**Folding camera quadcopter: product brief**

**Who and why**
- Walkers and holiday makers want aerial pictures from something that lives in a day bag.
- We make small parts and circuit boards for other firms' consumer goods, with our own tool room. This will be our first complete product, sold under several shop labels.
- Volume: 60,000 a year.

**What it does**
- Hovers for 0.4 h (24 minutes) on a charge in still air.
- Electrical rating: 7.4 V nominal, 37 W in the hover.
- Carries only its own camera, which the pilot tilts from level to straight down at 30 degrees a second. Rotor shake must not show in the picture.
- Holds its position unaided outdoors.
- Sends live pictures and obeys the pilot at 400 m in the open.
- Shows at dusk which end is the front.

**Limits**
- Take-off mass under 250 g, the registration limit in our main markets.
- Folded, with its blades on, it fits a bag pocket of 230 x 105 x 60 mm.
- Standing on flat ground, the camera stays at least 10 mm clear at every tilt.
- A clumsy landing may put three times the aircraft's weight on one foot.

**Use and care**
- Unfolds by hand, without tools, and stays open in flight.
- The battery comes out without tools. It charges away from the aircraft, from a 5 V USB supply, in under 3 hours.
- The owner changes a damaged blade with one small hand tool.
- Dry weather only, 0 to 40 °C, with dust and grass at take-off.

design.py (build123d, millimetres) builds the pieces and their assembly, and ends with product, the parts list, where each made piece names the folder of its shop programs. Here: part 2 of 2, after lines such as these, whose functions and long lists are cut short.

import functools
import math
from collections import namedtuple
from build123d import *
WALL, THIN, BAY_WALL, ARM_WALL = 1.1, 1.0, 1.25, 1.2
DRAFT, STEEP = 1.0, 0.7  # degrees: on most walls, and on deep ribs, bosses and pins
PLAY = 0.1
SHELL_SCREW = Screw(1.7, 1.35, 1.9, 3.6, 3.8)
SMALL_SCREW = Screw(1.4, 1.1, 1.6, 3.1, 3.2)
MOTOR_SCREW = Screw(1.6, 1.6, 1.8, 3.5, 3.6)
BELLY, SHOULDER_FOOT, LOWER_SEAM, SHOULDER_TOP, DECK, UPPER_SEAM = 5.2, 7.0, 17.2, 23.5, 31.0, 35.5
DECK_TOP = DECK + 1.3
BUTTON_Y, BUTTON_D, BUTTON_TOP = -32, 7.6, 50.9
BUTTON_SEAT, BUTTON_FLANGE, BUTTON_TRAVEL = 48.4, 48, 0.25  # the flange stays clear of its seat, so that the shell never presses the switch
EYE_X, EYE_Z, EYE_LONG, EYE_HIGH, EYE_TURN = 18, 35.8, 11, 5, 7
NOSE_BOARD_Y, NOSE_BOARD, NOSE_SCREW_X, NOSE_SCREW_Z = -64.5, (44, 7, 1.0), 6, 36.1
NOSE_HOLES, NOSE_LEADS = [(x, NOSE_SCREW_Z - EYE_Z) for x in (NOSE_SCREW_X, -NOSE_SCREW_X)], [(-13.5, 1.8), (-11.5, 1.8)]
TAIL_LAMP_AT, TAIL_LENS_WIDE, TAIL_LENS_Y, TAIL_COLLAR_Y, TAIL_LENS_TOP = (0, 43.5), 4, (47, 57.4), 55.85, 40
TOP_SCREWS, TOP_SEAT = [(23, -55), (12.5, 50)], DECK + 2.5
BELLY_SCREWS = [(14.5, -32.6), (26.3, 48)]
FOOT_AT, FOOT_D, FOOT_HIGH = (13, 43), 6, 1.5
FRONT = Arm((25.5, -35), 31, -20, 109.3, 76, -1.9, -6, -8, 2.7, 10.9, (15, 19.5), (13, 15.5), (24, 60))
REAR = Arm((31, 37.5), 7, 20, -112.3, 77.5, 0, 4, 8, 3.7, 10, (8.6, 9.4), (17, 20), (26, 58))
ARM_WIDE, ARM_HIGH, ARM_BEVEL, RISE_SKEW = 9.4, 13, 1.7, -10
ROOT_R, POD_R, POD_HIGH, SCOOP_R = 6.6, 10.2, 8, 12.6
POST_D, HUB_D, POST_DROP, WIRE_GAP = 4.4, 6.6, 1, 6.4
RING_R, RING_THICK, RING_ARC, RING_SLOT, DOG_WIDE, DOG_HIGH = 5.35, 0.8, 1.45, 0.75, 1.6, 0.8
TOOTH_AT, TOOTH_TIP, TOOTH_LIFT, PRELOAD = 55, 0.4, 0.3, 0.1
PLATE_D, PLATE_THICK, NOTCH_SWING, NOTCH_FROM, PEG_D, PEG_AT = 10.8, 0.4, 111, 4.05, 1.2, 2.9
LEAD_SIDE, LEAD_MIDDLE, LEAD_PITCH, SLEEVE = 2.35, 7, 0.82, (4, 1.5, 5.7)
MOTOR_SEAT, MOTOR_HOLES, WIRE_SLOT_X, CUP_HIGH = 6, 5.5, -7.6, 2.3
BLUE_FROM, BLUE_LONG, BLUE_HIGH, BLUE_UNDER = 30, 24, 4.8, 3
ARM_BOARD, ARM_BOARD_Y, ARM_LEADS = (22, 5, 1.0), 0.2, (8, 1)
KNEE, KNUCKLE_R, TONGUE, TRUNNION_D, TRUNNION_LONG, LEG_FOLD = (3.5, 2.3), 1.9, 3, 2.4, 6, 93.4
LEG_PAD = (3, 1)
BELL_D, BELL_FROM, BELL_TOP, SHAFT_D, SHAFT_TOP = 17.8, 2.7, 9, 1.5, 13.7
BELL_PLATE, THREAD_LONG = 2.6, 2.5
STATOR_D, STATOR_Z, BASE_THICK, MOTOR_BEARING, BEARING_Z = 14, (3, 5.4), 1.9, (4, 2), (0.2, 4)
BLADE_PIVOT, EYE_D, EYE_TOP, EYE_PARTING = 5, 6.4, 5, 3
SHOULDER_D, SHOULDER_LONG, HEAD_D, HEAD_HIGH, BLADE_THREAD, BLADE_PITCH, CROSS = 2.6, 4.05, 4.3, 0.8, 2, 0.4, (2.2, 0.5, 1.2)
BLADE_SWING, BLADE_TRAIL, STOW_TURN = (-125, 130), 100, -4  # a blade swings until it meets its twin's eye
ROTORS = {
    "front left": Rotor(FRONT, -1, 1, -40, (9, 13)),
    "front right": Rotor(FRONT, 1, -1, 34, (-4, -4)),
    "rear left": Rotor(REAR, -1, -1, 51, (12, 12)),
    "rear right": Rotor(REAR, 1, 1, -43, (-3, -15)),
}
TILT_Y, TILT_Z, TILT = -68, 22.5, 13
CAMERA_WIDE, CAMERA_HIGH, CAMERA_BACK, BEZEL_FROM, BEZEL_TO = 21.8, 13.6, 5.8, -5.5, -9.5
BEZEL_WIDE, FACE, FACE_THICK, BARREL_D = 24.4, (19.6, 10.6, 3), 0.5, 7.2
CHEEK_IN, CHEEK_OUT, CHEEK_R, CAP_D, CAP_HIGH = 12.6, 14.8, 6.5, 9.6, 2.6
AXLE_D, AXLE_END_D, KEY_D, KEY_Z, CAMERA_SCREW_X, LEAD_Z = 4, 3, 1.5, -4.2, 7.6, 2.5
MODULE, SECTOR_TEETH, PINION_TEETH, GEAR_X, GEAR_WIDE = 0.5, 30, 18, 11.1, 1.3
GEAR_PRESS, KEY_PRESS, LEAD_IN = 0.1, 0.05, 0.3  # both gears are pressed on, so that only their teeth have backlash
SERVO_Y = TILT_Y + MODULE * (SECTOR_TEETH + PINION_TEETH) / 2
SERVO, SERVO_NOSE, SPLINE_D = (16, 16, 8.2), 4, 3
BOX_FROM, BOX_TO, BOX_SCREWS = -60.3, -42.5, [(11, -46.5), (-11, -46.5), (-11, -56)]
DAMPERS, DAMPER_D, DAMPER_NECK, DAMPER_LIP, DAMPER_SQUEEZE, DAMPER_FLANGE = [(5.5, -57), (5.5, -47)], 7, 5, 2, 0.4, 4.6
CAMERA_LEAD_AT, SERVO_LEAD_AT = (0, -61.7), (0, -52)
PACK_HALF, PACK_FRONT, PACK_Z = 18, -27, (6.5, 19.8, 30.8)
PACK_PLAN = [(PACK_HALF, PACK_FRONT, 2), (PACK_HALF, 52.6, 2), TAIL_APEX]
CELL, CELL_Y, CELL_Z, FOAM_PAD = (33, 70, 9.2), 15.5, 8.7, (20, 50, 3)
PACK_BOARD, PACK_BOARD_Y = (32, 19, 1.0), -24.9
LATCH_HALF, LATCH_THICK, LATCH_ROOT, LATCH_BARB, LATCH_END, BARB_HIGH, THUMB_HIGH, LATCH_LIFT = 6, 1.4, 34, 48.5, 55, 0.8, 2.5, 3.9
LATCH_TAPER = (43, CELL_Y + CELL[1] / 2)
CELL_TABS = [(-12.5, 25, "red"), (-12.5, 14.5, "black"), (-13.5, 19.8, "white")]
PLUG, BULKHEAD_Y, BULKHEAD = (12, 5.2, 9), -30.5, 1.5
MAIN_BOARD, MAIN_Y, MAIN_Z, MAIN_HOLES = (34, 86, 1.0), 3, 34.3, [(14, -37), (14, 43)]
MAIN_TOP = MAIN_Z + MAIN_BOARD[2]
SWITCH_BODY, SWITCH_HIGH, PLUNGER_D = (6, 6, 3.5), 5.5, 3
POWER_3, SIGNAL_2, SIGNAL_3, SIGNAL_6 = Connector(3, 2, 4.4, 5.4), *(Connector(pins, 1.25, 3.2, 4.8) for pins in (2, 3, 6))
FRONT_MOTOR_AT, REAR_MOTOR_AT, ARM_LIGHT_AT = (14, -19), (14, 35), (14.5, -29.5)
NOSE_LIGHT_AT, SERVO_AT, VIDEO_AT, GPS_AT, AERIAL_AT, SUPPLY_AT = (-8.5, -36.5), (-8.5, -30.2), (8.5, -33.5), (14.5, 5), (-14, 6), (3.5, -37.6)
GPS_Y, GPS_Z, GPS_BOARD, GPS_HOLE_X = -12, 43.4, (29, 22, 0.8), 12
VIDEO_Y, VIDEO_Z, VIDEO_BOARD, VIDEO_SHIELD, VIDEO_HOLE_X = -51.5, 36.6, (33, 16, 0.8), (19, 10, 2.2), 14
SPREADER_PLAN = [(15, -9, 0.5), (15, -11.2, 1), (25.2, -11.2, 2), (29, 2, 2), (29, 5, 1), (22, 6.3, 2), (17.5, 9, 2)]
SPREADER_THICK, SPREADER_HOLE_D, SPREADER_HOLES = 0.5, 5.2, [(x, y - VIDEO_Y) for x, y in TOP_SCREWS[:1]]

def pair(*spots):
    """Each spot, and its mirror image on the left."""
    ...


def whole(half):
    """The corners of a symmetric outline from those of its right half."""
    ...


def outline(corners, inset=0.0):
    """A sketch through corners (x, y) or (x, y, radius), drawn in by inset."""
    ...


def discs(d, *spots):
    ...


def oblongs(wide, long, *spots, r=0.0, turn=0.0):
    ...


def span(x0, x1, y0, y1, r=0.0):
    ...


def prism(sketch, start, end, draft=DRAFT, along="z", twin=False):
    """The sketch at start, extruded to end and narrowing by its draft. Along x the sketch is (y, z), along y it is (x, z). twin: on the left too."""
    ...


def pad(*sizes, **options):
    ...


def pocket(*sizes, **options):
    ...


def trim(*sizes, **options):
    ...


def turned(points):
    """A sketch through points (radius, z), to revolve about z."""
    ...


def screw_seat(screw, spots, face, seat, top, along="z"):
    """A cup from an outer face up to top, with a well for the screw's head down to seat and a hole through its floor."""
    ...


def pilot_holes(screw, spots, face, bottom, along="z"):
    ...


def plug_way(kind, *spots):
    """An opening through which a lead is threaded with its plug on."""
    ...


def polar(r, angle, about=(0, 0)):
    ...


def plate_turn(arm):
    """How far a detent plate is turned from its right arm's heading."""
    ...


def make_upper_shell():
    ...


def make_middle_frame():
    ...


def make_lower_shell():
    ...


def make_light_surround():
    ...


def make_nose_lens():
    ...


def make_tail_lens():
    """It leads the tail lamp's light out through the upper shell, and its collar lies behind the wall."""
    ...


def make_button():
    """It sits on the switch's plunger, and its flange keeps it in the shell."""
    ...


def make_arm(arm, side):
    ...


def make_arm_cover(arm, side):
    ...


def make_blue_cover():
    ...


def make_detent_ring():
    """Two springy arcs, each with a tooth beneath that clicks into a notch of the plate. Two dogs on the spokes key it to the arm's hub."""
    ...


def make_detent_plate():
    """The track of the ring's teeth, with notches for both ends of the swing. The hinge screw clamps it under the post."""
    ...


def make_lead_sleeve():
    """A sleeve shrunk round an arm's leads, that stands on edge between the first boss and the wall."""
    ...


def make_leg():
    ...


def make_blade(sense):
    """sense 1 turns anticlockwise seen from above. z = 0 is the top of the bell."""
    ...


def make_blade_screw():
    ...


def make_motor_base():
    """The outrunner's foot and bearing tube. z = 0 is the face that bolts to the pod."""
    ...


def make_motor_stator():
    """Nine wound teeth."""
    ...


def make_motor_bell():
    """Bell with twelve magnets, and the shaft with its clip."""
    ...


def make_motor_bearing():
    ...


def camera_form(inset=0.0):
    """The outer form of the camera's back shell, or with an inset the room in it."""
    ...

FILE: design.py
def make_camera_shell():
    screws = pair((CAMERA_SCREW_X, 0))
    with BuildPart() as part:
        add(camera_form())
        pad(discs(AXLE_D), -CHEEK_OUT - PLAY, CHEEK_OUT + PLAY, 0, "x")
        pad(discs(AXLE_END_D), -CHEEK_OUT - 1.6, CHEEK_OUT + 1.6, 0, "x")
        # A collar on the left takes the place that the sector has on the right, where a peg keys it
        pad(discs(AXLE_D + 1.6), -CAMERA_WIDE / 2 + 0.5, -GEAR_X - GEAR_WIDE - PLAY, 0, "x")
        pad(discs(KEY_D, (0, KEY_Z)), CAMERA_WIDE / 2 - 0.5, GEAR_X + GEAR_WIDE, 0, "x")
        add(camera_form(WALL), mode=Mode.SUBTRACT)
        screw_seat(SMALL_SCREW, screws, CAMERA_BACK, 1.1, 0.1, "y")
        pocket(oblongs(6, 1.6, (0, LEAD_Z), r=0.7), 2, CAMERA_BACK + 1, 0, "y")
    return part.part


def make_camera_bezel():
    screws, floor = pair((CAMERA_SCREW_X, 0)), BEZEL_TO + FACE_THICK + WALL
    with BuildPart() as part:
        loft([Plane.XZ.offset(-y) * oblongs(wide, high, r=r) for y, wide, high, r in
              ((BEZEL_FROM, BEZEL_WIDE, CAMERA_HIGH, 3), (BEZEL_FROM - 2, BEZEL_WIDE - 0.5, CAMERA_HIGH - 0.3, 3.3), (BEZEL_TO, FACE[0] + 2.2, FACE[1] + 1.6, FACE[2] + 0.7))])
        pocket(oblongs(FACE[0] + 2 * PLAY, FACE[1] + 2 * PLAY, r=FACE[2]), BEZEL_TO + FACE_THICK, BEZEL_TO - 1, 0, "y")
        # A lip locates it in the back shell, and two bosses clamp the sensor board
        pad(oblongs(CAMERA_WIDE - 2.2, CAMERA_HIGH - 2.2, r=1.2), BEZEL_FROM - 0.1, BEZEL_FROM + 1, along="y")
        pocket(oblongs(CAMERA_WIDE - 4.2, CAMERA_HIGH - 4.2, r=1), BEZEL_FROM + 1.1, floor, along="y")
        pad(discs(SMALL_SCREW.boss + 0.1, *screws), floor - 0.3, -0.7, STEEP, "y")
        pilot_holes(SMALL_SCREW, screws, -0.7, floor + 0.5, "y")
        pocket(discs(BARREL_D + 0.2), floor + 0.5, BEZEL_TO - 1, 0, "y")
    return part.part


def make_camera_face():
    with BuildPart() as part:
        pad(oblongs(*FACE[:2], r=FACE[2]), 0, FACE_THICK, 0)
        pocket(discs(BARREL_D + 0.2), 0, FACE_THICK, 0)
    return part.part


def make_camera_module():
    with BuildPart() as part:
        pad(oblongs(18.6, 9.6, r=1), 0.1, -0.7, 0, "y")
        pocket(discs(SMALL_SCREW.clear, *pair((CAMERA_SCREW_X, 0))), 1, -1, 0, "y")
        pad(oblongs(8.5, 8.5), -0.7, -4.5, 0, "y")
    return part.part


def make_camera_lens():
    with BuildPart() as part:
        pad(discs(BARREL_D), -4.5, BEZEL_TO + 0.1, 0, "y")
        chamfer(part.edges().sort_by(Axis.Y)[0], 0.3)
    return part.part


def make_cheek_cap():
    with BuildPart() as part:
        revolve(turned([(0, CAP_HIGH), (0, 1.55), (AXLE_END_D / 2 + 0.08, 1.55), (AXLE_END_D / 2 + 0.08, 0), (AXLE_END_D / 2 + 1.05, 0), (AXLE_END_D / 2 + 1.1, 1.4), (CAP_D / 2 - 1.15, 1.4), (CAP_D / 2 - THIN, 0),
                        (CAP_D / 2, 0), (CAP_D / 2 - 0.1, CAP_HIGH, 1.2)]))
    return part.part


def gear_outline(teeth, first, last):
    """Involute teeth of 20 degrees, from number first to last; tooth 0 points along x. Fewer than all make a sector."""
    pitch = MODULE * teeth / 2
    base, tip, root = pitch * math.cos(math.radians(20)), pitch + MODULE, pitch - 1.25 * MODULE
    involute = lambda r: math.degrees(math.tan(math.acos(base / r)) - math.acos(base / r))
    half = lambda r: math.degrees((math.pi * MODULE / 4 - 0.04) / pitch) + involute(pitch) - involute(max(r, base))
    start = max(base, root + 0.1)
    with BuildSketch() as sketch:
        add(discs(2 * root))
        if last - first + 1 < teeth:
            ends = [360 / teeth * k for k in (first - 0.5, (first + last) / 2, last + 0.5)]
            add(outline([(0, 0), *(polar(3 * tip, a) for a in ends)]), mode=Mode.INTERSECT)
        for at in (360 / teeth * k for k in range(first, last + 1)):
            with BuildLine():
                for s in (1, -1):
                    Line(polar(root - 0.2, at + s * half(start)), polar(start, at + s * half(start)))
                    ThreePointArc(*(polar(r, at + s * half(r)) for r in (start, pitch, tip)))
                Line(*(polar(tip, at + s * half(tip)) for s in (1, -1)))
                Line(*(polar(root - 0.2, at + s * half(start)) for s in (1, -1)))
            make_face()
    return sketch.sketch


def mouths(part):
    """The edges of the holes in a gear's lowest face, where its shaft enters."""
    return part.faces().sort_by(Axis.Z)[0].inner_wires().edges()


def make_tilt_sector():
    with BuildPart() as part:
        pad(gear_outline(SECTOR_TEETH, -9, 1), 0, GEAR_WIDE, 0)
        pad(discs(AXLE_D + 2.4), 0, GEAR_WIDE, 0)
        pocket(discs(AXLE_D - GEAR_PRESS), 0, GEAR_WIDE, 0)
        pocket(discs(KEY_D - KEY_PRESS, (0, KEY_Z)), 0, GEAR_WIDE, 0)
        chamfer(mouths(part), LEAD_IN)
    return part.part


def servo_spline(play=0.0):
    """The servo's output, with its two flats."""
    return discs(SPLINE_D + play) & oblongs(SPLINE_D + 1, SPLINE_D - 0.7 + play)


def make_tilt_pinion():
    with BuildPart() as part:
        pad(gear_outline(PINION_TEETH, 0, PINION_TEETH - 1), 0, GEAR_WIDE, 0)
        # Its hub lies between the shoulder of the servo's shaft and the bracket's wall
        pad(discs(SPLINE_D + 2.2), 0, -1.8)
        pad(discs(SPLINE_D + 2.2), GEAR_WIDE, CHEEK_OUT - WALL - GEAR_X - 0.25)
        pocket(servo_spline(-GEAR_PRESS), -2, CHEEK_OUT - GEAR_X, 0)
        chamfer(mouths(part), LEAD_IN)
    return part.part


def make_servo_case():
    with BuildPart() as part:
        pad(span(-SERVO_NOSE, SERVO[1] - SERVO_NOSE, -SERVO[2] / 2, SERVO[2] / 2, 0.8), -SERVO[0] / 2, SERVO[0] / 2, 0, "x")
        pad(discs(6), SERVO[0] / 2, SERVO[0] / 2 + 1, 0, "x")
        pocket(discs(SPLINE_D + 0.1), SERVO[0] / 2 - 3, SERVO[0] / 2 + 1, 0, "x")
    return part.part


def make_servo_output():
    with BuildPart() as part:
        pad(discs(SPLINE_D), SERVO[0] / 2 - 3, GEAR_X - 1.8, 0, "x")
        pad(servo_spline(), GEAR_X - 1.8, GEAR_X + GEAR_WIDE, 0, "x")
    return part.part


def make_bracket(up):
    """The upper (1) or lower (-1) half of the camera's bracket. z = 0 is the tilt axis."""
    top, inner, servo_end = up * CHEEK_R, up * (CHEEK_R - WALL), SERVO_Y - SERVO_NOSE + SERVO[1]
    with BuildSketch() as side:
        add(discs(2 * CHEEK_R, (TILT_Y, 0)))
        add(span(TILT_Y, BOX_TO + 1, -CHEEK_R, CHEEK_R))
    with BuildPart() as part:
        pad(span(-CHEEK_OUT, CHEEK_OUT, TILT_Y - 9, BOX_TO, 1.5), 0, top + up, STEEP)
        trim(side.sketch, -20, 20, 0, "x")
        pocket(span(-CHEEK_IN - 0.08, CHEEK_IN + 0.08, TILT_Y - 10, BOX_FROM), 0, top + up, STEEP)
        pocket(discs(AXLE_D + 2 * PLAY, (TILT_Y, 0)), -20, 20, 0, "x")
        # The servo's room, with ribs round its case
        pocket(span(-CHEEK_OUT + WALL, CHEEK_OUT - WALL, BOX_FROM + 1, BOX_TO - WALL), 0, inner, STEEP)
        pocket(span(-CHEEK_IN - 0.04, CHEEK_IN + 0.04, BOX_FROM - 1, BOX_FROM + 2), 0, inner, STEEP)
        pad(oblongs(1.2, 5, *pair((SERVO[0] / 2 + 0.65, SERVO_Y + 5.6))), inner + up * 0.3, up * (SERVO[2] / 2 - 1.2))
        pad(span(-SERVO[0] / 2, SERVO[0] / 2, servo_end + 0.05, BOX_TO - 0.5), inner + up * 0.3, up * (SERVO[2] / 2 - 1.2))
        if up > 0:
            pad(discs(SMALL_SCREW.boss + 0.1, *BOX_SCREWS), inner + 0.3, 0, STEEP)
            pocket(discs(SMALL_SCREW.pilot + 0.06, *BOX_SCREWS), 0, inner + 0.1, STEEP)
            # Posts reach up through the dampers, so that their screws clamp on plastic; two lips and two ribs hold the servo
            pad(discs(SMALL_SCREW.boss + 0.1, *pair(*DAMPERS)), inner + 0.5, DECK_TOP + DAMPER_LIP - DAMPER_SQUEEZE - TILT_Z, STEEP)
            pocket(discs(SMALL_SCREW.pilot + 0.06, *pair(*DAMPERS)), DECK_TOP + DAMPER_LIP - TILT_Z, top, STEEP)
            pad(oblongs(3, 1, *pair((5.5, SERVO_Y - SERVO_NOSE - 0.55))), top, SERVO[2] / 2 - 0.8, 0)
            pad(oblongs(1.2, 6, *pair((5.5, SERVO_Y + 4))), inner + 0.3, SERVO[2] / 2 + 0.05)
            pocket(plug_way(SIGNAL_3, SERVO_LEAD_AT), inner - 0.5, top + 1, 0)
        else:
            pad(oblongs(3.2, SMALL_SCREW.well + 2 * THIN, *((x + math.copysign(1.6, x), y) for x, y in BOX_SCREWS)), top + 0.5, 0)
            screw_seat(SMALL_SCREW, BOX_SCREWS, top, -THIN, 0)
            pad(oblongs(1.2, 13, *pair((5, SERVO_Y + 4))), inner - 0.3, -SERVO[2] / 2)
    return part.part


def make_damper():
    bore, r, neck, top = SMALL_SCREW.boss / 2 + 0.05, DAMPER_D / 2, DAMPER_NECK / 2, 2 * DAMPER_LIP + DECK_TOP - DECK
    with BuildPart() as part:
        revolve(turned([(bore, 0), (r, 0), (r, DAMPER_LIP), (neck, DAMPER_LIP), (neck, top - DAMPER_LIP), (r, top - DAMPER_LIP), (r, top), (bore, top)]))
    return part.part


# Battery

def pack_windows(end):
    """Openings in the seam of the case, for the socket in front and the charging port on the right."""
    reach = math.copysign(1, end - PACK_Z[1])
    return [*prism(span(-PLUG[0] / 2 - PLAY, PLUG[0] / 2 + PLAY, PACK_FRONT - 1, PACK_FRONT + 1.5), PACK_Z[1], PACK_Z[1] + reach * (PLUG[1] / 2 + PLAY), STEEP),
            *prism(span(PACK_HALF - 1.5, PACK_HALF + 1, PACK_BOARD_Y + PACK_BOARD[2] - 0.2, PACK_BOARD_Y + PACK_BOARD[2] + 3.4), PACK_Z[1], PACK_Z[1] + reach * 4.4, STEEP)]


def make_pack_half(up):
    bottom, seam, top = PACK_Z
    end, wall = (top, THIN) if up > 0 else (bottom, WALL)
    floor = end - up * wall
    with BuildPart() as part:
        pad(outline(whole(PACK_PLAN)), seam, end, STEEP)
        fillet(part.edges().group_by(Axis.Z)[-1 if up > 0 else 0], 1)
        pocket(outline(whole(PACK_PLAN), wall), seam, floor, STEEP)
        if up > 0:
            fillet(part.faces().filter_by(Plane.XY).sort_by(Axis.Z)[-2].edges(), wall / 2)
        add(pack_windows(end), mode=Mode.SUBTRACT)
        # Slots for the board, and a rib ahead of the cells
        pad(oblongs(3, 1.6, *pair((11, PACK_BOARD_Y - 0.9))), floor + up * 0.3, seam + up * 8)
        pad(oblongs(3, 1.2, *pair((11, PACK_BOARD_Y + PACK_BOARD[2] + 0.7))), floor + up * 0.3, seam + up * 8)
        pad(oblongs(19, 1.3, (0, CELL_Y - CELL[1] / 2 - 0.7)), floor + up * 0.3, floor - up * 3)
        if up < 0:
            # The cells lie on two ribs; above them a foam pad gives as they swell
            pad(oblongs(1.3, CELL[1] - 6, *pair((11, CELL_Y))), floor - 0.3, CELL_Z)
            # Two ribs at the tail reach past the seam, and locate the lid for welding
            pad(oblongs(1.6, 4, *pair((11, 53))), floor - 0.3, seam, STEEP)
            pad(oblongs(1.2, 2.8, *pair((11, 52.75))), seam - 0.1, seam + 2)
            # The latch: a tongue of the floor, with a barb and a thumb pad; it tapers, to lift clear of the cells
            pad(span(-LATCH_HALF, LATCH_HALF, LATCH_ROOT - 6, LATCH_END), bottom + 0.5, bottom + LATCH_THICK, 0)
            pocket(outline([(LATCH_TAPER[0], bottom + LATCH_THICK), (LATCH_TAPER[1], bottom + THIN), (LATCH_END, bottom + THIN), (LATCH_END, bottom + LATCH_THICK)]), -LATCH_HALF, LATCH_HALF, 0, "x")
            pocket(span(-LATCH_HALF - 1, LATCH_HALF + 1, LATCH_ROOT, LATCH_END + 1) - span(-LATCH_HALF, LATCH_HALF, LATCH_ROOT - 1, LATCH_END), bottom - 1, floor + 0.1, 0)
            pad(outline([(LATCH_BARB - 3, bottom + 0.1), (LATCH_BARB - 0.6, bottom - BARB_HIGH), (LATCH_BARB, bottom - BARB_HIGH), (LATCH_BARB, bottom + 0.1)]), -LATCH_HALF + 1, LATCH_HALF - 1, 0, "x")
            pad(span(-LATCH_HALF + 0.5, LATCH_HALF - 0.5, LATCH_END - 2.4, LATCH_END - 0.4), bottom + 0.1, bottom - THUMB_HIGH)
    return part.part


def make_cell():
    with BuildPart() as part:
        pad(oblongs(CELL[0], CELL[2], (0, CELL[2] / 2), r=1.5), -CELL[1] / 2, CELL[1] / 2, 0, "y")
    return part.part


def make_foam_pad():
    with BuildPart() as part:
        pad(oblongs(*FOAM_PAD[:2]), 0, FOAM_PAD[2], 0)
    return part.part


def make_pack_socket():
    """On the battery's board; y = 0 is its foot."""
    with BuildPart() as part:
        pad(oblongs(*PLUG[:2], r=0.8), 0, PACK_FRONT - PACK_BOARD_Y - 1, 0, "y")
        pad(oblongs(PLUG[0] - 2, PLUG[1] - 2, r=0.5), PACK_FRONT - PACK_BOARD_Y - 1, PACK_FRONT - PACK_BOARD_Y - 6, 0, "y")
    return part.part


def make_frame_plug():
    """Two flanges hold it in the bulkhead; y = 0 is its mouth."""
    middle = BULKHEAD_Y - PACK_FRONT + 1
    with BuildPart() as part:
        pad(oblongs(*PLUG[:2], r=0.8), 0, -PLUG[2] + 1, 0, "y")
        for way in (1, -1):
            pad(oblongs(PLUG[0] + 3, PLUG[1] + 2, r=0.8), middle + way * BULKHEAD / 2, middle + way * (BULKHEAD / 2 + THIN), 0, "y")
        pocket(oblongs(PLUG[0] - 1.9, PLUG[1] - 1.9, r=0.5), 0, -5.2, 0, "y")
    return part.part


# Boards and modules

def make_board(size, holes=(), r=1.0):
    with BuildPart() as part:
        pad(oblongs(*size[:2], r=r), 0, size[2], 0)
        if holes:
            pocket(discs(SMALL_SCREW.clear, *holes), 0, size[2], 0)
    return part.part


def make_main_board():
    return make_board(MAIN_BOARD, pair(*((x, y - MAIN_Y) for x, y in MAIN_HOLES)), 2)


def make_nose_board():
    return make_board(NOSE_BOARD, NOSE_HOLES)


def make_arm_board():
    return make_board(ARM_BOARD, r=0.5)


def make_pack_board():
    return make_board(PACK_BOARD)


def make_heat_spreader():
    with BuildPart() as part:
        pad(outline(whole(SPREADER_PLAN)), 0, SPREADER_THICK, 0)
        pocket(discs(SMALL_SCREW.clear, *pair((VIDEO_HOLE_X, 0))), 0, SPREADER_THICK, 0)
        pocket(discs(SPREADER_HOLE_D, *pair(*SPREADER_HOLES)), 0, SPREADER_THICK, 0)
    return part.part


def make_video_module():
    with BuildPart() as part:
        add(make_board(VIDEO_BOARD, pair((VIDEO_HOLE_X, 0))))
        pad(oblongs(*VIDEO_SHIELD[:2], (0, -0.5), r=0.5), VIDEO_BOARD[2], VIDEO_BOARD[2] + VIDEO_SHIELD[2], 0)
    return part.part


def make_satellite_module():
    with BuildPart() as part:
        add(make_board(GPS_BOARD, pair((GPS_HOLE_X, 0))))
        pad(oblongs(16, 13, r=0.5), 0, -2.2, 0)
    return part.part


def make_satellite_patch():
    with BuildPart() as part:
        pad(oblongs(12, 12, r=1), GPS_BOARD[2], GPS_BOARD[2] + 4, 0)
    return part.part


def make_switch_body():
    with BuildPart() as part:
        pad(oblongs(*SWITCH_BODY[:2]), 0, SWITCH_BODY[2], 0)
        pocket(discs(PLUNGER_D + 0.15), SWITCH_BODY[2], 1.5 - BUTTON_TRAVEL, 0)
    return part.part


def make_switch_plunger():
    with BuildPart() as part:
        pad(discs(PLUNGER_D), 1.5, SWITCH_HIGH, 0)
    return part.part


def make_tail_lamp():
    """A lamp that lies in its holder and shines rearward."""
    with BuildPart() as part:
        pad(oblongs(4, 4), 0, 4.4, 0)
        pad(discs(3, (0, 2.4)), 1.9, 3, 0, "y")
    return part.part


def make_connector(kind):
    """A keyed plug in its socket; the pins stand in a row along y."""
    long = kind.pitch * (kind.pins + 1) + 0.4
    with BuildPart() as part:
        pad(oblongs(kind.wide, long), 0, kind.high - 1.2, 0)
        pad(oblongs(kind.wide - 1, long - 0.8), 0, kind.high, 0)
        pad(oblongs(kind.wide / 2, 1, (kind.wide / 4, 0)), 0, kind.high, 0)
    return part.part


def make_screw(screw, length, flange=0.0):
    """A pan head screw with a cross recess; a thread-forming one has a point. flange: the diameter of a washer head."""
    r, head, high, point = screw.d / 2, screw.d * (1 if screw is MOTOR_SCREW else 0.95), screw.d * 0.82, screw.d * (0.12 if screw is MOTOR_SCREW else 0.8)
    with BuildPart() as part:
        revolve(turned([(0, -length), (r * (0.75 if screw is MOTOR_SCREW else 0.2), -length), (r, point - length), (r, 0), (head, 0), (head, high * 0.65), (head * 0.7, high), (0, high)]))
        pocket(oblongs(screw.d, 0.35) + oblongs(0.35, screw.d), high, high * 0.4, 0)
        if flange:
            pad(discs(flange), 0, 0.4, 0)
    return part.part


def make_foot(d, high):
    with BuildPart() as part:
        revolve(turned([(0, 0), (0, -high), (d / 2 * 5 / 6, -high), (d / 2, 0)]))
    return part.part


# Places

def arm_place(rotor):
    arm = rotor.arm
    return Location((rotor.side * arm.pivot[0], arm.pivot[1], arm.base), arm.heading if rotor.side > 0 else 180 - arm.heading)


def pod_place(rotor):
    arm = rotor.arm
    return arm_place(rotor) * Location((arm.length, rotor.side * arm.pod, 0), rotor.side * arm.turn)


def motor_place(rotor):
    return pod_place(rotor) * Pos(0, 0, MOTOR_SEAT)


def bell_place(rotor):
    return Location(motor_place(rotor).position, rotor.angle)


def pivot_place(rotor, k):
    return bell_place(rotor) * Rot(0, 0, 180 * k) * Pos(BLADE_PIVOT, 0, BELL_TOP)


def blade_place(rotor, k):
    return pivot_place(rotor, k) * Rot(0, 0, rotor.swings[k])


def ring_place(rotor):
    return arm_place(rotor) * Location((0, 0, rotor.arm.low - RING_THICK), rotor.side * math.copysign(TOOTH_AT, rotor.arm.fold))


def plate_place(rotor):
    return arm_place(rotor) * Location((0, 0, rotor.arm.low - POST_DROP - PLATE_THICK), rotor.side * plate_turn(rotor.arm))


def sleeve_place(rotor):
    arm = rotor.arm
    return arm_place(rotor) * Pos(arm.screws[0], rotor.side * (arm.beam + math.copysign(LEAD_SIDE, arm.fold)), LEAD_MIDDLE - LEAD_PITCH / 2)


def blue_place(rotor):
    return arm_place(rotor) * Location((BLUE_FROM + BLUE_LONG / 2, rotor.side * (FRONT.beam - ARM_WIDE / 2), 0), 90 - 90 * rotor.side)


def arm_board_place(rotor):
    """The board stands on edge, its lamps toward the blue cover."""
    return blue_place(rotor) * Pos(0, ARM_WIDE / 2 + ARM_BOARD_Y + ARM_BOARD[2] / 2, THIN + ARM_BOARD[1] / 2) * Rot(90, 0, 0)


def from_below(x, y, z):
    return Location((x, y, z), (180, 0, 0))


FL, FR, RL, RR = ROTORS.values()
FRONTS, ALL = (FL, FR), (FL, FR, RL, RR)
CAMERA = Location((0, TILT_Y, TILT_Z), (TILT, 0, 0))
ALONG_X, FORWARD, BACKWARD = Location(Plane.YZ), Rot(90, 0, 0), Rot(-90, 0, 0)
PINION = Location((0, SERVO_Y, TILT_Z), (-TILT * SECTOR_TEETH / PINION_TEETH + 180 / PINION_TEETH, 0, 0))
NOSE_BOARD_AT = Pos(0, NOSE_BOARD_Y + NOSE_BOARD[2], EYE_Z) * FORWARD
PACK_BOARD_AT = Pos(0, PACK_BOARD_Y, PACK_Z[1]) * BACKWARD


def on_main_board(*spots):
    return [Pos(x, y, MAIN_TOP) for x, y in spots]


# Leads

def lead(d, colour, points):
    """A cable through (body, point), running on smoothly from one to the next."""
    spots = [Vector(p) for _, p in points]
    steps = [(b - a).normalized() for a, b in zip(spots, spots[1:])]
    ways = [(a + b).normalized() for a, b in zip([steps[0], *steps], [*steps, steps[-1]])]
    return {"d": d, "finish": f"{colour} rubber", "through": [[body, [round(v, 2) for v in p], [round(v, 3) for v in w]] for (body, _), p, w in zip(points, spots, ways)]}


def fixed(*points, side=1):
    return [("body", (side * x, y, z)) for x, y, z in points]


def moved(body, place, points):
    return [(body, (place * Pos(p)).position) for p in points]


def down_the_arm(name, k, start):
    """Lead number k of an arm's bundle, from start along the channel, round the hub and out of the root."""
    rotor = ROTORS[name]
    arm, way = rotor.arm, math.copysign(1, rotor.arm.fold)
    z, y = LEAD_MIDDLE + LEAD_PITCH * k, arm.beam + way * LEAD_SIDE
    channel = [(x, y, z) for x in (arm.screws[1] + 3, arm.screws[1] - 3, arm.screws[0] + 3, arm.screws[0] - 3) if x < start]
    root = [(9, y, z), *((*polar(4.45, way * a), z) for a in (40, 85, 130)), (*polar(ROOT_R, way * 165), z)]
    return moved(f"{name} arm", arm_place(rotor), [(x, rotor.side * y, z) for x, y, z in channel + root])


def into(connector, at, k):
    """The last points of a lead that drops into pin k, counted from the middle, of a plug on the main board."""
    return [(at[0], at[1] + k * connector.pitch, MAIN_TOP + connector.high + dz) for dz in (1, 0)]


def front_loop(k):
    """The slack that lead number k gives up when its front arm folds."""
    return [(x, y, z + 0.85 * k) for x, y, z in ((17.6, -38, 40.6), (14.8, -40.8, 41.6), (12, -38, 42.4))]


def motor_lead(name, k):
    rotor = ROTORS[name]
    aside = rotor.side * math.copysign(2.2, rotor.arm.beam - rotor.arm.pod)
    out = moved(f"{name} arm", pod_place(rotor), [(x, y + k * 1.1, z) for x, y, z in ((-6.3, 0, MOTOR_SEAT + 2.6), (WIRE_SLOT_X + 0.2, 0, MOTOR_SEAT - 0.6), (-9.6, aside, 3.2), (-13, aside, 3.4))])
    if rotor.arm is FRONT:
        x, y = FRONT_MOTOR_AT
        inside = [*front_loop(k), (16.6, -29, 43.4 + k * 0.85), (17.6, y - 2.5 + k * 2, 42.2 + k * 0.3), *into(POWER_3, FRONT_MOTOR_AT, k)]
    else:
        x, y = REAR_MOTOR_AT
        y = REAR.pivot[1] + k * 1.2
        # The slack lies beside the root; above it, tape holds the leads to the bay's wall, clear of the battery
        slack = [(23.2, 37.4, 13.6 + k * 0.85), (22, 40.8, 13.6 + k * 0.85), (19.7, 39.8 + k * 0.6, 15.4 + k * 0.6)]
        inside = [*slack, (19.5, y, 20), (19.3, y, 30), (19.2, y, 38), (17, REAR_MOTOR_AT[1] + k * 2, 42.6), *into(POWER_3, REAR_MOTOR_AT, k)]
    return lead(0.8, ("red", "black", "yellow")[k + 1], out + down_the_arm(name, k, 70) + fixed(*inside, side=rotor.side))


def light_lead(name, k):
    rotor, pin = ROTORS[name], -0.5 if k < 0 else 0.5
    x, y = BLUE_FROM + BLUE_LONG / 2 - ARM_LEADS[0], FRONT.beam + ARM_BOARD_Y + ARM_BOARD[2] / 2
    out = moved(f"{name} arm", arm_place(rotor), [(x, rotor.side * y, THIN + ARM_BOARD[1] / 2 + 2 * pin * ARM_LEADS[1]), (x - 1.6, rotor.side * (y + 1.7), THIN + ARM_BOARD[1] / 2 + 1.2 + 3 * pin)])
    inside = [*front_loop(k), (13, ARM_LIGHT_AT[1] + pin * 1.25 - 2.5, 42.2 + pin), *into(SIGNAL_2, ARM_LIGHT_AT, pin)]
    return lead(0.6, "blue" if k > 0 else "black", out + down_the_arm(name, k, 30) + fixed(*inside, side=rotor.side))


def aerial(name, inside):
    return lead(0.8, "grey", down_the_arm(name, -3, 70) + fixed(*inside))


def in_battery(*points):
    return [("battery", p) for p in points]


if __name__ == "__main__":
    blade_a, blade_b, blade_screw = make_blade(1), make_blade(-1), make_blade_screw()
    leg, blue_cover, detent_ring, arm_board, nose_lens, cheek_cap = make_leg(), make_blue_cover(), make_detent_ring(), make_arm_board(), make_nose_lens(), make_cheek_cap()
    motor_base, motor_stator, motor_bell, motor_bearing = make_motor_base(), make_motor_stator(), make_motor_bell(), make_motor_bearing()
    shell_screw, short_screw, long_screw, motor_screw = make_screw(SHELL_SCREW, 6), make_screw(SMALL_SCREW, 4), make_screw(SMALL_SCREW, 6), make_screw(MOTOR_SCREW, 4)
    damper, damper_screw, cell, motor_connector, light_connector = make_damper(), make_screw(SMALL_SCREW, 4, DAMPER_FLANGE), make_cell(), make_connector(POWER_3), make_connector(SIGNAL_2)
    foot, leg_pad, lead_sleeve, detent_plate = make_foot(FOOT_D, FOOT_HIGH), make_foot(*LEG_PAD), make_lead_sleeve(), make_detent_plate()
    hinge_screws = [from_below(x, y, arm.base + arm.low - POST_DROP - PLATE_THICK - 0.9) for arm in (FRONT, REAR) for x, y in pair(arm.pivot)]

    assembly = Compound(children=[
        Location() * make_middle_frame(),  # Middle frame-1
        Location() * make_upper_shell(),  # Upper shell-1
        Location() * make_lower_shell(),  # Lower shell-1
        Location() * make_light_surround(),  # Light surround-1
        *[Pos(x, NOSE_BOARD_Y, z) * FORWARD * nose_lens for x, z in pair((EYE_X, EYE_Z))],  # Nose lens
        NOSE_BOARD_AT * make_nose_board(),  # Nose board-1
        Location() * make_tail_lens(),  # Tail lens-1
        Pos(0, BUTTON_Y) * make_button(),  # Button-1
        arm_place(FL) * make_arm(FRONT, -1),  # Front arm left-1
        arm_place(FR) * make_arm(FRONT, 1),  # Front arm right-1
        arm_place(RL) * make_arm(REAR, -1),  # Rear arm left-1
        arm_place(RR) * make_arm(REAR, 1),  # Rear arm right-1
        arm_place(FL) * make_arm_cover(FRONT, -1),  # Front cover left-1
        arm_place(FR) * make_arm_cover(FRONT, 1),  # Front cover right-1
        arm_place(RL) * make_arm_cover(REAR, -1),  # Rear cover left-1
        arm_place(RR) * make_arm_cover(REAR, 1),  # Rear cover right-1
        *[ring_place(r) * detent_ring for r in ALL],  # Detent ring
        *[plate_place(r) * detent_plate for r in ALL],  # Detent plate
        *[sleeve_place(r) * lead_sleeve for r in ALL],  # Lead sleeve
        *[pod_place(r) * leg for r in FRONTS],  # Leg
        *[pod_place(r) * Pos(KNEE[0], 0, MOTOR_SEAT - WALL) * leg_pad for r in FRONTS],  # Leg pad
        *[blue_place(r) * blue_cover for r in FRONTS],  # Blue cover
        *[arm_board_place(r) * arm_board for r in FRONTS],  # Arm board
        *[motor_place(r) * motor_base for r in ALL],  # Motor base
        *[motor_place(r) * motor_stator for r in ALL],  # Motor stator
        *[motor_place(r) * Pos(0, 0, z) * motor_bearing for r in ALL for z in BEARING_Z],  # Motor bearing
        *[bell_place(r) * motor_bell for r in ALL],  # Motor bell
        *[blade_place(r, k) * blade_a for r in (FL, RR) for k in (0, 1)],  # Blade A
        *[blade_place(r, k) * blade_b for r in (FR, RL) for k in (0, 1)],  # Blade B
        *[pivot_place(r, k) * blade_screw for r in ALL for k in (0, 1)],  # Blade screw
        CAMERA * make_camera_shell(),  # Camera shell-1
        CAMERA * make_camera_bezel(),  # Camera bezel-1
        CAMERA * Pos(0, BEZEL_TO + FACE_THICK, 0) * FORWARD * make_camera_face(),  # Camera face-1
        CAMERA * make_camera_module(),  # Camera module-1
        CAMERA * make_camera_lens(),  # Camera lens-1
        *[CAMERA * Rot(0, 90 * side, 0) * Pos(0, 0, CHEEK_OUT + PLAY) * cheek_cap for side in (1, -1)],  # Cheek cap

        CAMERA * Pos(GEAR_X, 0, 0) * ALONG_X * make_tilt_sector(),  # Tilt sector-1
        PINION * Pos(GEAR_X, 0, 0) * ALONG_X * make_tilt_pinion(),  # Tilt pinion-1
        Pos(0, SERVO_Y, TILT_Z) * make_servo_case(),  # Servo case-1
        PINION * make_servo_output(),  # Servo output-1
        Pos(0, 0, TILT_Z) * make_bracket(1),  # Bracket top-1
        Pos(0, 0, TILT_Z) * make_bracket(-1),  # Bracket bottom-1
        *[Pos(x, y, DECK - DAMPER_LIP) * damper for x, y in pair(*DAMPERS)],  # Damper
        Location() * make_pack_half(1),  # Battery lid-1
        Location() * make_pack_half(-1),  # Battery tray-1
        *[Pos(0, CELL_Y, CELL_Z + k * CELL[2]) * cell for k in (0, 1)],  # Cell
        Pos(0, CELL_Y, CELL_Z + 2 * CELL[2]) * make_foam_pad(),  # Foam pad-1
        PACK_BOARD_AT * make_pack_board(),  # Battery board-1
        Pos(0, PACK_BOARD_Y, PACK_Z[1]) * make_pack_socket(),  # Battery socket-1
        Pos(0, PACK_FRONT - 1, PACK_Z[1]) * make_frame_plug(),  # Battery plug-1
        Pos(0, MAIN_Y, MAIN_Z) * make_main_board(),  # Main board-1
        Pos(0, BUTTON_Y, MAIN_TOP) * make_switch_body(),  # Switch body-1
        Pos(0, BUTTON_Y, MAIN_TOP) * make_switch_plunger(),  # Switch plunger-1
        Pos(*TAIL_LAMP_AT, MAIN_TOP) * make_tail_lamp(),  # Tail lamp-1
        *[place * motor_connector for place in on_main_board(*pair(FRONT_MOTOR_AT, REAR_MOTOR_AT))],  # Motor connector
        *[place * light_connector for place in on_main_board(*pair(ARM_LIGHT_AT), NOSE_LIGHT_AT)],  # Light connector
        Pos(*SERVO_AT, MAIN_TOP) * make_connector(SIGNAL_3),  # Servo connector-1
        *[place * make_connector(SIGNAL_6) for place in on_main_board(VIDEO_AT, GPS_AT)],  # Module connector
        Pos(0, VIDEO_Y, VIDEO_Z) * make_heat_spreader(),  # Heat spreader-1
        Pos(0, VIDEO_Y, VIDEO_Z + SPREADER_THICK) * make_video_module(),  # Video module-1
        Pos(0, GPS_Y, GPS_Z) * make_satellite_module(),  # Satellite module-1
        Pos(0, GPS_Y, GPS_Z) * make_satellite_patch(),  # Satellite patch-1
        *[Pos(x, y, FOOT_HIGH) * foot for x, y in pair(FOOT_AT)],  # Foot
        *[place * shell_screw for place in hinge_screws],  # Hinge screw
        *[from_below(x, y, TOP_SEAT - THIN) * shell_screw for x, y in pair(*TOP_SCREWS)],  # Shell screw
        *[from_below(x, y, LOWER_SEAM - THIN) * shell_screw for x, y in pair(*BELLY_SCREWS)],  # Shell screw
        *[pod_place(r) * from_below(0, y, MOTOR_SEAT - WALL - THIN) * motor_screw for r in ALL for y in (MOTOR_HOLES, -MOTOR_HOLES)],  # Motor screw
        *[arm_place(r) * from_below(x, r.side * r.arm.beam, CUP_HIGH - THIN) * long_screw for r in ALL for x in r.arm.screws],  # Cover screw
        *[Pos(x, y, MAIN_TOP) * short_screw for x, y in pair(*MAIN_HOLES)],  # Board screw
        *[Pos(x, y, VIDEO_Z + SPREADER_THICK + VIDEO_BOARD[2]) * long_screw for x, y in pair((VIDEO_HOLE_X, VIDEO_Y))],  # Video screw
        *[from_below(x, y, GPS_Z) * short_screw for x, y in pair((GPS_HOLE_X, GPS_Y))],  # Board screw
        *[Pos(x, NOSE_BOARD_Y + NOSE_BOARD[2], z) * BACKWARD * short_screw for x, z in pair((NOSE_SCREW_X, NOSE_SCREW_Z))],  # Board screw
        *[CAMERA * Pos(side * CAMERA_SCREW_X, 1.1, 0) * BACKWARD * long_screw for side in (1, -1)],  # Camera screw
        *[from_below(x, y, TILT_Z - THIN) * long_screw for x, y in BOX_SCREWS],  # Camera screw
        *[Pos(x, y, DECK_TOP + DAMPER_LIP - DAMPER_SQUEEZE) * damper_screw for x, y in pair(*DAMPERS)],  # Damper screw
    ])

    def copies(piece, first, last=None):
        return [f"{piece}-{n}" for n in range(first, (last or first) + 1)]

    def made(name, material="ABS", finish="#707377 plastic", **more):
        return {name: {"folder": name.lower().replace(" ", "_"), "material": material, "finish": finish, **more}}

    def bought(name, what, finish, material, grams, **more):
        return {name: {"bought": what, "finish": finish, "material": material, "grams": grams, **more}}

    def way(place, direction):
        return list((place * Pos(direction)).position - place.position)

    def put(names, direction=None, travel=15):
        names = [names] if isinstance(names, str) else names
        return {"put": names, "from": direction, "travel": travel} if direction else {"put": names}

    UP, DOWN, AHEAD, BEHIND = [0, 0, 1], [0, 0, -1], [0, -1, 0], [0, 1, 0]
    MOTOR = "brushless outrunner motor 1403, 2500 rpm/V, 7.4 V 3.5 A, with two 681X bearings"
    SERVO_NAME, SWITCH, SENSOR = "micro servo 2 g, 5 V, 180 degrees, 20 mN m", "tact switch 6 x 6 x 5.5, 12 V 50 mA", "camera module 3.3 V with M7 lens"
    SATELLITE = "GPS receiver and compass module 5 V, 12 mm ceramic patch"

    pieces = {}
    for name in ("Upper shell", "Middle frame", "Lower shell", "Button", "Leg", "Cheek cap", "Bracket top", "Bracket bottom", "Battery lid", "Battery tray"):
        pieces |= made(name)
    for end, side in ((end, side) for end in ("Front", "Rear") for side in ("left", "right")):
        pieces |= made(f"{end} arm {side}", "PC-ABS") | made(f"{end} cover {side}")
    pieces |= made("Light surround", finish="black plastic") | made("Camera shell", finish="#55575a plastic") | made("Camera bezel", finish="#c4c4c6 plastic")
    pieces |= made("Nose lens", "PC", "white plastic") | made("Tail lens", "PC", "red plastic") | made("Blue cover", "PC", "#1f57e6 plastic") | made("Camera face", "PC", "#2c2f31 plastic")
    pieces |= made("Blade A", "PA6-GF30", "#353535 plastic") | made("Blade B", "PA6-GF30", "#353535 plastic")
    pieces |= made("Detent ring", "acetal (POM)", "white plastic", flexible=True) | made("Tilt sector", "acetal (POM)", "black plastic") | made("Tilt pinion", "PA6", "white plastic")
    pieces |= made("Blade screw", "bolt steel 23MnB4", "blackened steel", threads=[{"male": True, "d": BLADE_THREAD, "pitch": BLADE_PITCH, "from": [0, 0, -BLADE_PITCH], "to": [0, 0, -THREAD_LONG]}])
    pieces |= made("Heat spreader", "aluminium 5052-H32", "black anodised aluminium") | made("Detent plate", "stainless steel 304", "steel")
    for name in ("Main board", "Nose board", "Arm board", "Battery board"):
        pieces |= made(name, "FR4", "green plastic")
    pieces |= bought("Motor base", MOTOR, "black paint", "aluminium", 0.9, threads=[{"male": False, "d": MOTOR_SCREW.d, "pitch": 0.35, "from": [0, y, 0], "to": [0, y, BASE_THICK]} for y in (MOTOR_HOLES, -MOTOR_HOLES)])
    pieces |= bought("Motor stator", MOTOR, "copper", "copper", 3.4) | bought("Motor bearing", MOTOR, "steel", "steel", 0.15)
    pieces |= bought("Motor bell", MOTOR, "aluminium", "steel", 4.2, threads=[{"male": False, "d": BLADE_THREAD, "pitch": BLADE_PITCH, "from": [x, 0, BELL_TOP - BLADE_PITCH - PLAY], "to": [x, 0, BELL_TOP - BELL_PLATE]} for x in (BLADE_PIVOT, -BLADE_PIVOT)])
    pieces |= bought("Servo case", SERVO_NAME, "black plastic", "ABS", 1.9) | bought("Servo output", SERVO_NAME, "white plastic", "acetal", 0.1)
    pieces |= bought("Switch body", SWITCH, "steel", "PA6", 0.25) | bought("Switch plunger", SWITCH, "black plastic", "PA6", 0.05)
    pieces |= bought("Tail lamp", "red right-angle LED 3 mm, 2 V 20 mA, 1 cd", "red plastic", "PC", 0.15)
    pieces |= bought("Camera module", SENSOR, "black plastic", "FR4", 1.0) | bought("Camera lens", SENSOR, "#9aa3a0 plastic", "glass", 0.5)
    pieces |= bought("Satellite module", SATELLITE, "steel", "FR4", 2.5) | bought("Satellite patch", SATELLITE, "#d8b68c plastic", "ceramic", 2.5)
    pieces |= bought("Video module", "5.8 GHz Wi-Fi video module 5 V 1.5 W", "steel", "FR4", 3)
    pieces |= bought("Cell", "lithium polymer pouch cell 923370, 3.7 V 2500 mAh", "aluminium", "aluminium", 41)
    pieces |= bought("Foam pad", "self-adhesive soft open-cell foam pad 50 x 20 x 3", "black rubber", "foam", 0.2)
    pieces |= bought("Battery socket", "blade battery socket, 2-pole 20 A", "black plastic", "PA6", 0.9) | bought("Battery plug", "blade battery plug, 2-pole 20 A, panel mount", "black plastic", "PA6", 1.0)
    pieces |= bought("Motor connector", "keyed wire-to-board connector, 3-pin 2.0 mm 4.5 A", "red plastic", "PA6", 0.3)
    for name, kind in (("Light", SIGNAL_2), ("Servo", SIGNAL_3), ("Module", SIGNAL_6)):
        pieces |= bought(f"{name} connector", f"keyed wire-to-board connector, {kind.pins}-pin 1.25 mm 1 A", "white plastic", "PA6", 0.04 * kind.pins)
    pieces |= bought("Damper", "silicone damping grommet 7 x 5.3", "black rubber", "silicone", 0.15) | bought("Lead sleeve", "adhesive-lined rubber shrink sleeve 4 x 4", "black rubber", "NBR", 0.03)
    pieces |= bought("Damper screw", "thread-forming washer-head screw 1.4 x 4", "blackened steel", "steel", 0.12, threads=[{"male": True, "d": SMALL_SCREW.d, "pitch": -0.5, "from": [0, 0, 0], "to": [0, 0, -4]}])
    pieces |= {"Foot": {"bought": "FOOT 6x1.5"}, "Leg pad": {"bought": "FOOT 3x1"}, "Motor screw": {"bought": "ISO7045 M1.6x4"}, "Board screw": {"bought": "TAPPING 1.4x4"}}
    pieces |= {name: {"bought": "TAPPING 1.7x6"} for name in ("Hinge screw", "Shell screw")} | {name: {"bought": "TAPPING 1.4x6"} for name in ("Cover screw", "Video screw", "Camera screw")}

    camera = ["Camera shell-1", "Camera bezel-1", "Camera face-1", "Camera module-1", "Camera lens-1", "Tilt sector-1", *copies("Cheek cap", 1, 2), *copies("Camera screw", 1, 2)]
    bodies = {"body": ["Middle frame-1"], "camera": camera, "servo": ["Servo output-1", "Tilt pinion-1"], "button": ["Button-1", "Switch plunger-1"],
              "battery": ["Battery tray-1", "Battery lid-1", "Battery board-1", "Battery socket-1", *copies("Cell", 1, 2), "Foam pad-1"]}
    joints = [
        {"name": "tilt", "type": "hinge", "on": "body", "moves": "camera", "at": [0, TILT_Y, TILT_Z], "axis": [1, 0, 0], "range": [-TILT, 90 - TILT]},
        {"name": "servo", "type": "hinge", "on": "body", "moves": "servo", "at": [0, SERVO_Y, TILT_Z], "axis": [1, 0, 0]},
        {"name": "button", "type": "slide", "on": "body", "moves": "button", "at": [0, BUTTON_Y, BUTTON_TOP], "axis": DOWN, "range": [0, BUTTON_TRAVEL], "holds_by": ["Switch plunger-1", "Switch body-1"]},
        {"name": "battery", "type": "slide", "on": "body", "moves": "battery", "at": [0, CELL_Y, PACK_Z[1]], "axis": BEHIND, "range": [0, 90], "comes_out": True, "after": {"latch": LATCH_LIFT}},
    ]
    joins = [["Tail lens-1", "Upper shell-1", "glue"], ["Camera face-1", "Camera bezel-1", "glue"], ["Camera lens-1", "Camera module-1", "glue"], ["Battery lid-1", "Battery tray-1", "weld"],
             ["Battery socket-1", "Battery board-1", "solder"], ["Cell-1", "Battery tray-1", "glue"], ["Cell-2", "Cell-1", "glue"], ["Foam pad-1", "Cell-2", "glue"],
             ["Tilt sector-1", "Camera shell-1", "press"], ["Tilt pinion-1", "Servo output-1", "press"],
             *([cap, "Camera shell-1", "glue"] for cap in copies("Cheek cap", 1, 2)), *([f, "Lower shell-1", "glue"] for f in copies("Foot", 1, 2)), *([d, "Middle frame-1", "snap"] for d in copies("Damper", 1, 4))]
    connectors = [*copies("Motor connector", 1, 4), *copies("Light connector", 1, 3), "Servo connector-1", *copies("Module connector", 1, 2)]
    joins += [[c, "Main board-1", "solder"] for c in (*connectors, "Switch body-1", "Tail lamp-1")]
    drives = [{"joint": "tilt", "by": ["Servo case-1", "Servo output-1"], "rated": 0.015, "peak": 0.03, "speed": 30}]
    stops, bends, arm_groups, blade_steps, stowed, tucked = [], [], [], [], {}, {}

    for n, (name, rotor) in enumerate(ROTORS.items(), 1):
        end, side = name.title().split()
        front, fold = rotor.arm is FRONT, rotor.side * rotor.arm.fold
        arm, cover, ring, plate = f"{end} arm {side.lower()}-1", f"{end} cover {side.lower()}-1", f"Detent ring-{n}", f"Detent plate-{n}"
        sleeve, motor = f"Lead sleeve-{n}", [f"Motor base-{n}", f"Motor stator-{n}", *copies("Motor bearing", 2 * n - 1, 2 * n)]
        screws = [*copies("Motor screw", 2 * n - 1, 2 * n), *copies("Cover screw", 2 * n - 1, 2 * n)]
        blades = copies("Blade A" if rotor.sense > 0 else "Blade B", *((1, 2) if front else (3, 4)))
        bodies[f"{name} arm"] = [arm, cover, ring, sleeve, *motor, *screws, *([f"Blue cover-{n}", f"Arm board-{n}", f"Leg pad-{n}"] if front else [])]
        bodies[f"{name} rotor"] = [f"Motor bell-{n}", *copies("Blade screw", 2 * n - 1, 2 * n)]
        # Before an arm folds, its blades are laid along it; a front arm's leg is tucked in, and a rear arm's outer blade trails so that it passes that leg
        along = (rotor.arm.heading + math.copysign(STOW_TURN, rotor.arm.fold)) * rotor.side - rotor.angle
        first = {f"{name} rotor": (along + 90) % 180 - 90, **{f"{name} blade {k + 1}": -rotor.swings[k] for k in (0, 1)}}
        stowed |= first
        outer = f"{name} blade {1 if rotor.side > 0 else 2}"
        first |= {f"{name} leg": LEG_FOLD} if front else {outer: first[outer] + rotor.side * BLADE_TRAIL}
        tucked |= first
        joints += [{"name": f"{name} arm", "type": "hinge", "on": "body", "moves": f"{name} arm", "at": list(arm_place(rotor).position), "axis": UP, "range": sorted((0, fold)), "after": first, "holds_by": [ring, plate]},
                   {"name": f"{name} rotor", "type": "hinge", "on": f"{name} arm", "moves": f"{name} rotor", "at": list(motor_place(rotor).position), "axis": UP}]
        stops += [{"joint": f"{name} arm", "at": 0, "between": [arm, "Upper shell-1" if front else "Lower shell-1"]},
                  {"joint": f"{name} arm", "at": fold, "between": [arm, "Middle frame-1" if front else "Lower shell-1"]}]
        bends.append([ring, plate])
        joins.append([sleeve, arm, "glue"])
        drives.append({"joint": f"{name} rotor", "by": [f"Motor stator-{n}", f"Motor bell-{n}"], "rated": 0.009, "peak": 0.013, "speed": 84000})
        for k, blade in enumerate(blades):
            bodies[f"{name} blade {k + 1}"] = [blade]
            joints.append({"name": f"{name} blade {k + 1}", "type": "hinge", "on": f"{name} rotor", "moves": f"{name} blade {k + 1}", "at": list(pivot_place(rotor, k).position), "axis": UP,
                           "range": sorted(rotor.sense * a - rotor.swings[k] for a in BLADE_SWING), "holds_by": "load"})
        blade_steps += [put(blades, UP), put(copies("Blade screw", 2 * n - 1, 2 * n), UP)]
        steps = [put(arm), put([*motor, f"Motor bell-{n}"], UP, 20), put(sleeve, DOWN)]
        if front:
            bodies[f"{name} leg"] = [f"Leg-{n}"]
            joints.append({"name": f"{name} leg", "type": "hinge", "on": f"{name} arm", "moves": f"{name} leg", "at": list((pod_place(rotor) * Pos(KNEE[0], 0, KNEE[1])).position),
                           "axis": way(pod_place(rotor), (0, 1, 0)), "range": [0, LEG_FOLD], "holds_by": [f"Leg pad-{n}", f"Leg-{n}"], "lifted": True})
            stops += [{"joint": f"{name} leg", "at": a, "between": [f"Leg-{n}", arm]} for a in (0, LEG_FOLD)]
            joins += [[f"Blue cover-{n}", arm, "glue"], [f"Arm board-{n}", cover, "glue"], [f"Leg pad-{n}", arm, "glue"]]
            arm_groups.append({"group": f"{name} cover", "steps": [put(cover), put(f"Arm board-{n}", UP), put(f"Leg-{n}", UP, 40)]})
            steps += [put([f"Leg pad-{n}", f"Blue cover-{n}"], DOWN), put(f"@{name} cover", DOWN)]
        else:
            steps.append(put(cover, DOWN))
        arm_groups.append({"group": f"{name} arm", "steps": [*steps, put(screws, DOWN), put(ring, DOWN)]})

    lens_way = way(CAMERA, BEHIND)
    order = [
        *arm_groups,
        {"group": "camera", "steps": [put("Camera bezel-1"), put(["Camera module-1", "Camera lens-1"], lens_way), put("Camera shell-1", lens_way), put(copies("Camera screw", 1, 2), lens_way),
                                      put("Camera face-1", way(CAMERA, AHEAD)), put("Tilt sector-1", [1, 0, 0])]},
        {"group": "tilt drive", "steps": [put(["Servo case-1", "Servo output-1"]), put("Tilt pinion-1", [1, 0, 0])]},
        {"group": "camera in mesh", "steps": [put("@camera"), put("@tilt drive", BEHIND)]},
        {"group": "camera mount", "steps": [put("Bracket top-1"), put("@camera in mesh", DOWN, 20), put("Bracket bottom-1", DOWN), put(copies("Camera screw", 3, 5), DOWN),
                                            put("Cheek cap-1", [1, 0, 0]), put("Cheek cap-2", [-1, 0, 0])]},
        {"group": "nose lights", "steps": [put("Light surround-1"), put(copies("Nose lens", 1, 2), BEHIND), put("Nose board-1", BEHIND), put(copies("Board screw", 7, 8), BEHIND)]},
        {"group": "main board", "steps": [put("Main board-1"), put(connectors, UP), put(["Switch body-1", "Switch plunger-1", "Tail lamp-1"], UP), put("Button-1", UP)]},
        {"group": "top", "steps": [put("Upper shell-1"), put("Tail lens-1", DOWN), put(["Satellite module-1", "Satellite patch-1"], DOWN, 20), put(copies("Board screw", 5, 6), DOWN, 20)]},
        {"group": "belly", "steps": [put("Lower shell-1"), put(copies("Detent plate", 3, 4), UP)]},
        {"group": "battery board", "steps": [put("Battery board-1"), put("Battery socket-1", AHEAD)]},
        {"group": "battery", "steps": [put("Battery tray-1"), put("Cell-1", UP), put("Cell-2", UP), put("Foam pad-1", UP), put("@battery board", UP, 25), put("Battery lid-1", UP)]},
        put("Middle frame-1"), put(copies("Damper", 1, 4), UP), put("@camera mount", DOWN, 25), put(copies("Damper screw", 1, 4), UP), put("Battery plug-1", DOWN),
        # The rear motors' plugs go up through the deck before the main board covers their ways; all leads are plugged in before the top goes on
        put("@rear left arm", DOWN, 30), put("@rear right arm", DOWN, 30), put("@belly", DOWN, 20), put([*copies("Hinge screw", 3, 4), *copies("Shell screw", 5, 8)], DOWN, 25),
        put("Heat spreader-1", UP), put("Video module-1", UP), put(copies("Video screw", 1, 2), UP), put("@main board", UP), put(copies("Board screw", 1, 4), UP, 20), put("@nose lights", UP),
        put(copies("Detent plate", 1, 2), UP), put("@front left arm", UP, 40), put("@front right arm", UP, 40), put("@top", UP, 25), put([*copies("Hinge screw", 1, 2), *copies("Shell screw", 1, 4)], DOWN, 35),
        put(copies("Foot", 1, 2), DOWN), *blade_steps, put("@battery", BEHIND, 95),
    ]

    # Rails: BAT 7.4 V from the two cells through the battery's board with its 20 A fuse and protector, 5 A hovering and 14 A at most, on two 2 mm leads to the main board;
    # 5 V 2 A from its step-down converter; 3.3 V 0.6 A from its regulator. The button starts the converter, and pulling the battery cuts all.
    # Each motor: a three-phase bridge on BAT, 3.5 A at most, three 0.8 mm leads; no encoder or brake, the controller finds the rotor from the back-EMF of the idle phase.
    # Servo: 5 V and a pulse output, three leads. Nose and arm lights: 5 V, switched low, two leads each. Tail lamp: on the main board, 5 V through 150 ohm. Satellite and video modules: 5 V and serial, with I2C for the compass, six-core cables.
    # Camera: a flat cable from the video module. Aerials: coaxial, 2.4 GHz from the main board into the left front arm, 5.8 GHz from the video module into the right.
    video_top, board_back = VIDEO_Z + SPREADER_THICK + VIDEO_BOARD[2], PACK_BOARD_Y + PACK_BOARD[2]
    cables = [
        *(motor_lead(name, k) for name in ROTORS for k in (-1, 0, 1)),
        *(light_lead(name, k) for name in ("front left", "front right") for k in (-2, 2)),
        aerial("front left", [*((-x, y, z) for x, y, z in front_loop(-3)), (-11.6, -31, 40.4), (-14.5, -25.4, 39.4), (-18.3, -21, 38), (-18.3, -4, 36.4), (AERIAL_AT[0] - 2, AERIAL_AT[1] - 3, 37.4), (*AERIAL_AT, MAIN_TOP + 1)]),
        aerial("front right", [(17.4, -35, 37.6), (16, -40, 39.4), (13, -44, 39.4), (12, -45.5, video_top)]),
        *(lead(2, colour, fixed((3.5, PACK_FRONT - PLUG[2], PACK_Z[1]), (*SUPPLY_AT, PACK_Z[1] + 3), (*SUPPLY_AT, 28), (*SUPPLY_AT, MAIN_Z), side=side)) for side, colour in ((1, "red"), (-1, "black"))),
        *(lead(0.6, colour, fixed((x, NOSE_BOARD_Y + NOSE_BOARD[2], EYE_Z + up), (x + 1, -60.5, 39), (-10.7 + k, -56, 41.3), (-10.2 + k, -45, 42), (-9 + k, -40.5, 42.4), *into(SIGNAL_2, NOSE_LIGHT_AT, k)))
          for (x, up), k, colour in zip(NOSE_LEADS, (-0.5, 0.5), ("black", "red"))),
        *(lead(0.6, colour, fixed((0.7 * k, SERVO_LEAD_AT[1], TILT_Z + SERVO[2] / 2), (0.7 * k, SERVO_LEAD_AT[1], DECK_TOP), (0.7 * k, -49, 35), (-2 + 0.7 * k, -43.5, 35.4), (-4.8 + 0.7 * k, -39, 38.5),
                                  (-5.8 + 0.5 * k, -33 + k, 42.2), *into(SIGNAL_3, SERVO_AT, k))) for k, colour in ((-1, "brown"), (0, "red"), (1, "orange"))),
        lead(0.5, "orange", moved("camera", CAMERA, [(0, 0.1, LEAD_Z), (0, CAMERA_BACK - 0.5, LEAD_Z)]) + fixed((0, -61.4, 28.6), (*CAMERA_LEAD_AT, DECK_TOP), (0, -62.2, 37), (0, -60.6, 40.6), (0, -57.8, 41.6), (0, -55.5, video_top + VIDEO_SHIELD[2]))),
        lead(1.6, "white", fixed((6, -49, video_top + VIDEO_SHIELD[2]), (6.5, -45.5, 43), (7.5, -38, 44), *into(SIGNAL_6, VIDEO_AT, 0))),
        # The satellite module's lead is long enough to be plugged in while the upper shell is off
        lead(1.6, "white", fixed((10.5, GPS_Y + 9, GPS_Z), (9.8, GPS_Y + 11.5, 41.4), (5.5, 8, 41.4), (4.5, 17, 42.4), (9.5, 22, 43), (14.5, 17, 43.8), (14.5, 8.5, 44), *into(SIGNAL_6, GPS_AT, 0))),
        *(lead(1.4, colour, in_battery((x, CELL_Y - CELL[1] / 2, z), (x, board_back, z))) for x, z, colour in CELL_TABS),
    ]

    spin = {f"{name} rotor": 720 * rotor.sense for name, rotor in ROTORS.items()}
    product = {
        "name": "Folding camera quadcopter F9",
        "yearly": 60000,
        "pieces": pieces,
        "bodies": bodies,
        "joins": joins,
        "joints": joints,
        "stops": stops,
        "bends": bends,
        "limbs": [{"name": "latch", "of": "Battery tray-1", "box": [[-LATCH_HALF - 0.3, LATCH_ROOT, PACK_Z[0] - THUMB_HIGH - 0.5], [LATCH_HALF + 0.3, LATCH_END + 0.3, PACK_Z[0] + LATCH_THICK + 0.2]],
                   "at": [0, LATCH_ROOT, PACK_Z[0] + LATCH_THICK / 2], "axis": [1, 0, 0], "range": [0, LATCH_LIFT]}],
        "couples": [{"follows": "servo", "drive": "tilt", "ratio": -SECTOR_TEETH / PINION_TEETH, "between": ["Tilt pinion-1", "Tilt sector-1"]}],
        "drives": drives,
        "tools": [{"on": "Camera lens-1", "at": list((CAMERA * Pos(0, BEZEL_TO, 0)).position), "payload_kg": 0}],
        "balances": True,
        "cables": cables,
        "order": order,
        "show": [
            {"light": True, "seconds": 0.2},
            {"move": {**spin, "tilt": 90 - TILT}, "seconds": 1.6, "steady": True},
            {"move": {**{joint: 2 * value for joint, value in spin.items()}, "tilt": -TILT}, "seconds": 1.6, "steady": True},
            {"move": {joint: value + 2 * spin.get(joint, 0) for joint, value in tucked.items()}, "seconds": 0.7},
            {"move": {f"{name} arm": ROTORS[name].side * REAR.fold for name in ("rear left", "rear right")}, "seconds": 0.8},
            {"move": {joint: value for joint, value in stowed.items() if value != tucked[joint]}, "seconds": 0.4},
            {"move": {f"{name} arm": ROTORS[name].side * FRONT.fold for name in ("front left", "front right")}, "seconds": 0.8},
        ],
        "spec": {"grams": 235, "volts": 7.4, "watts": 37, "run_hours": 0.4},
    }
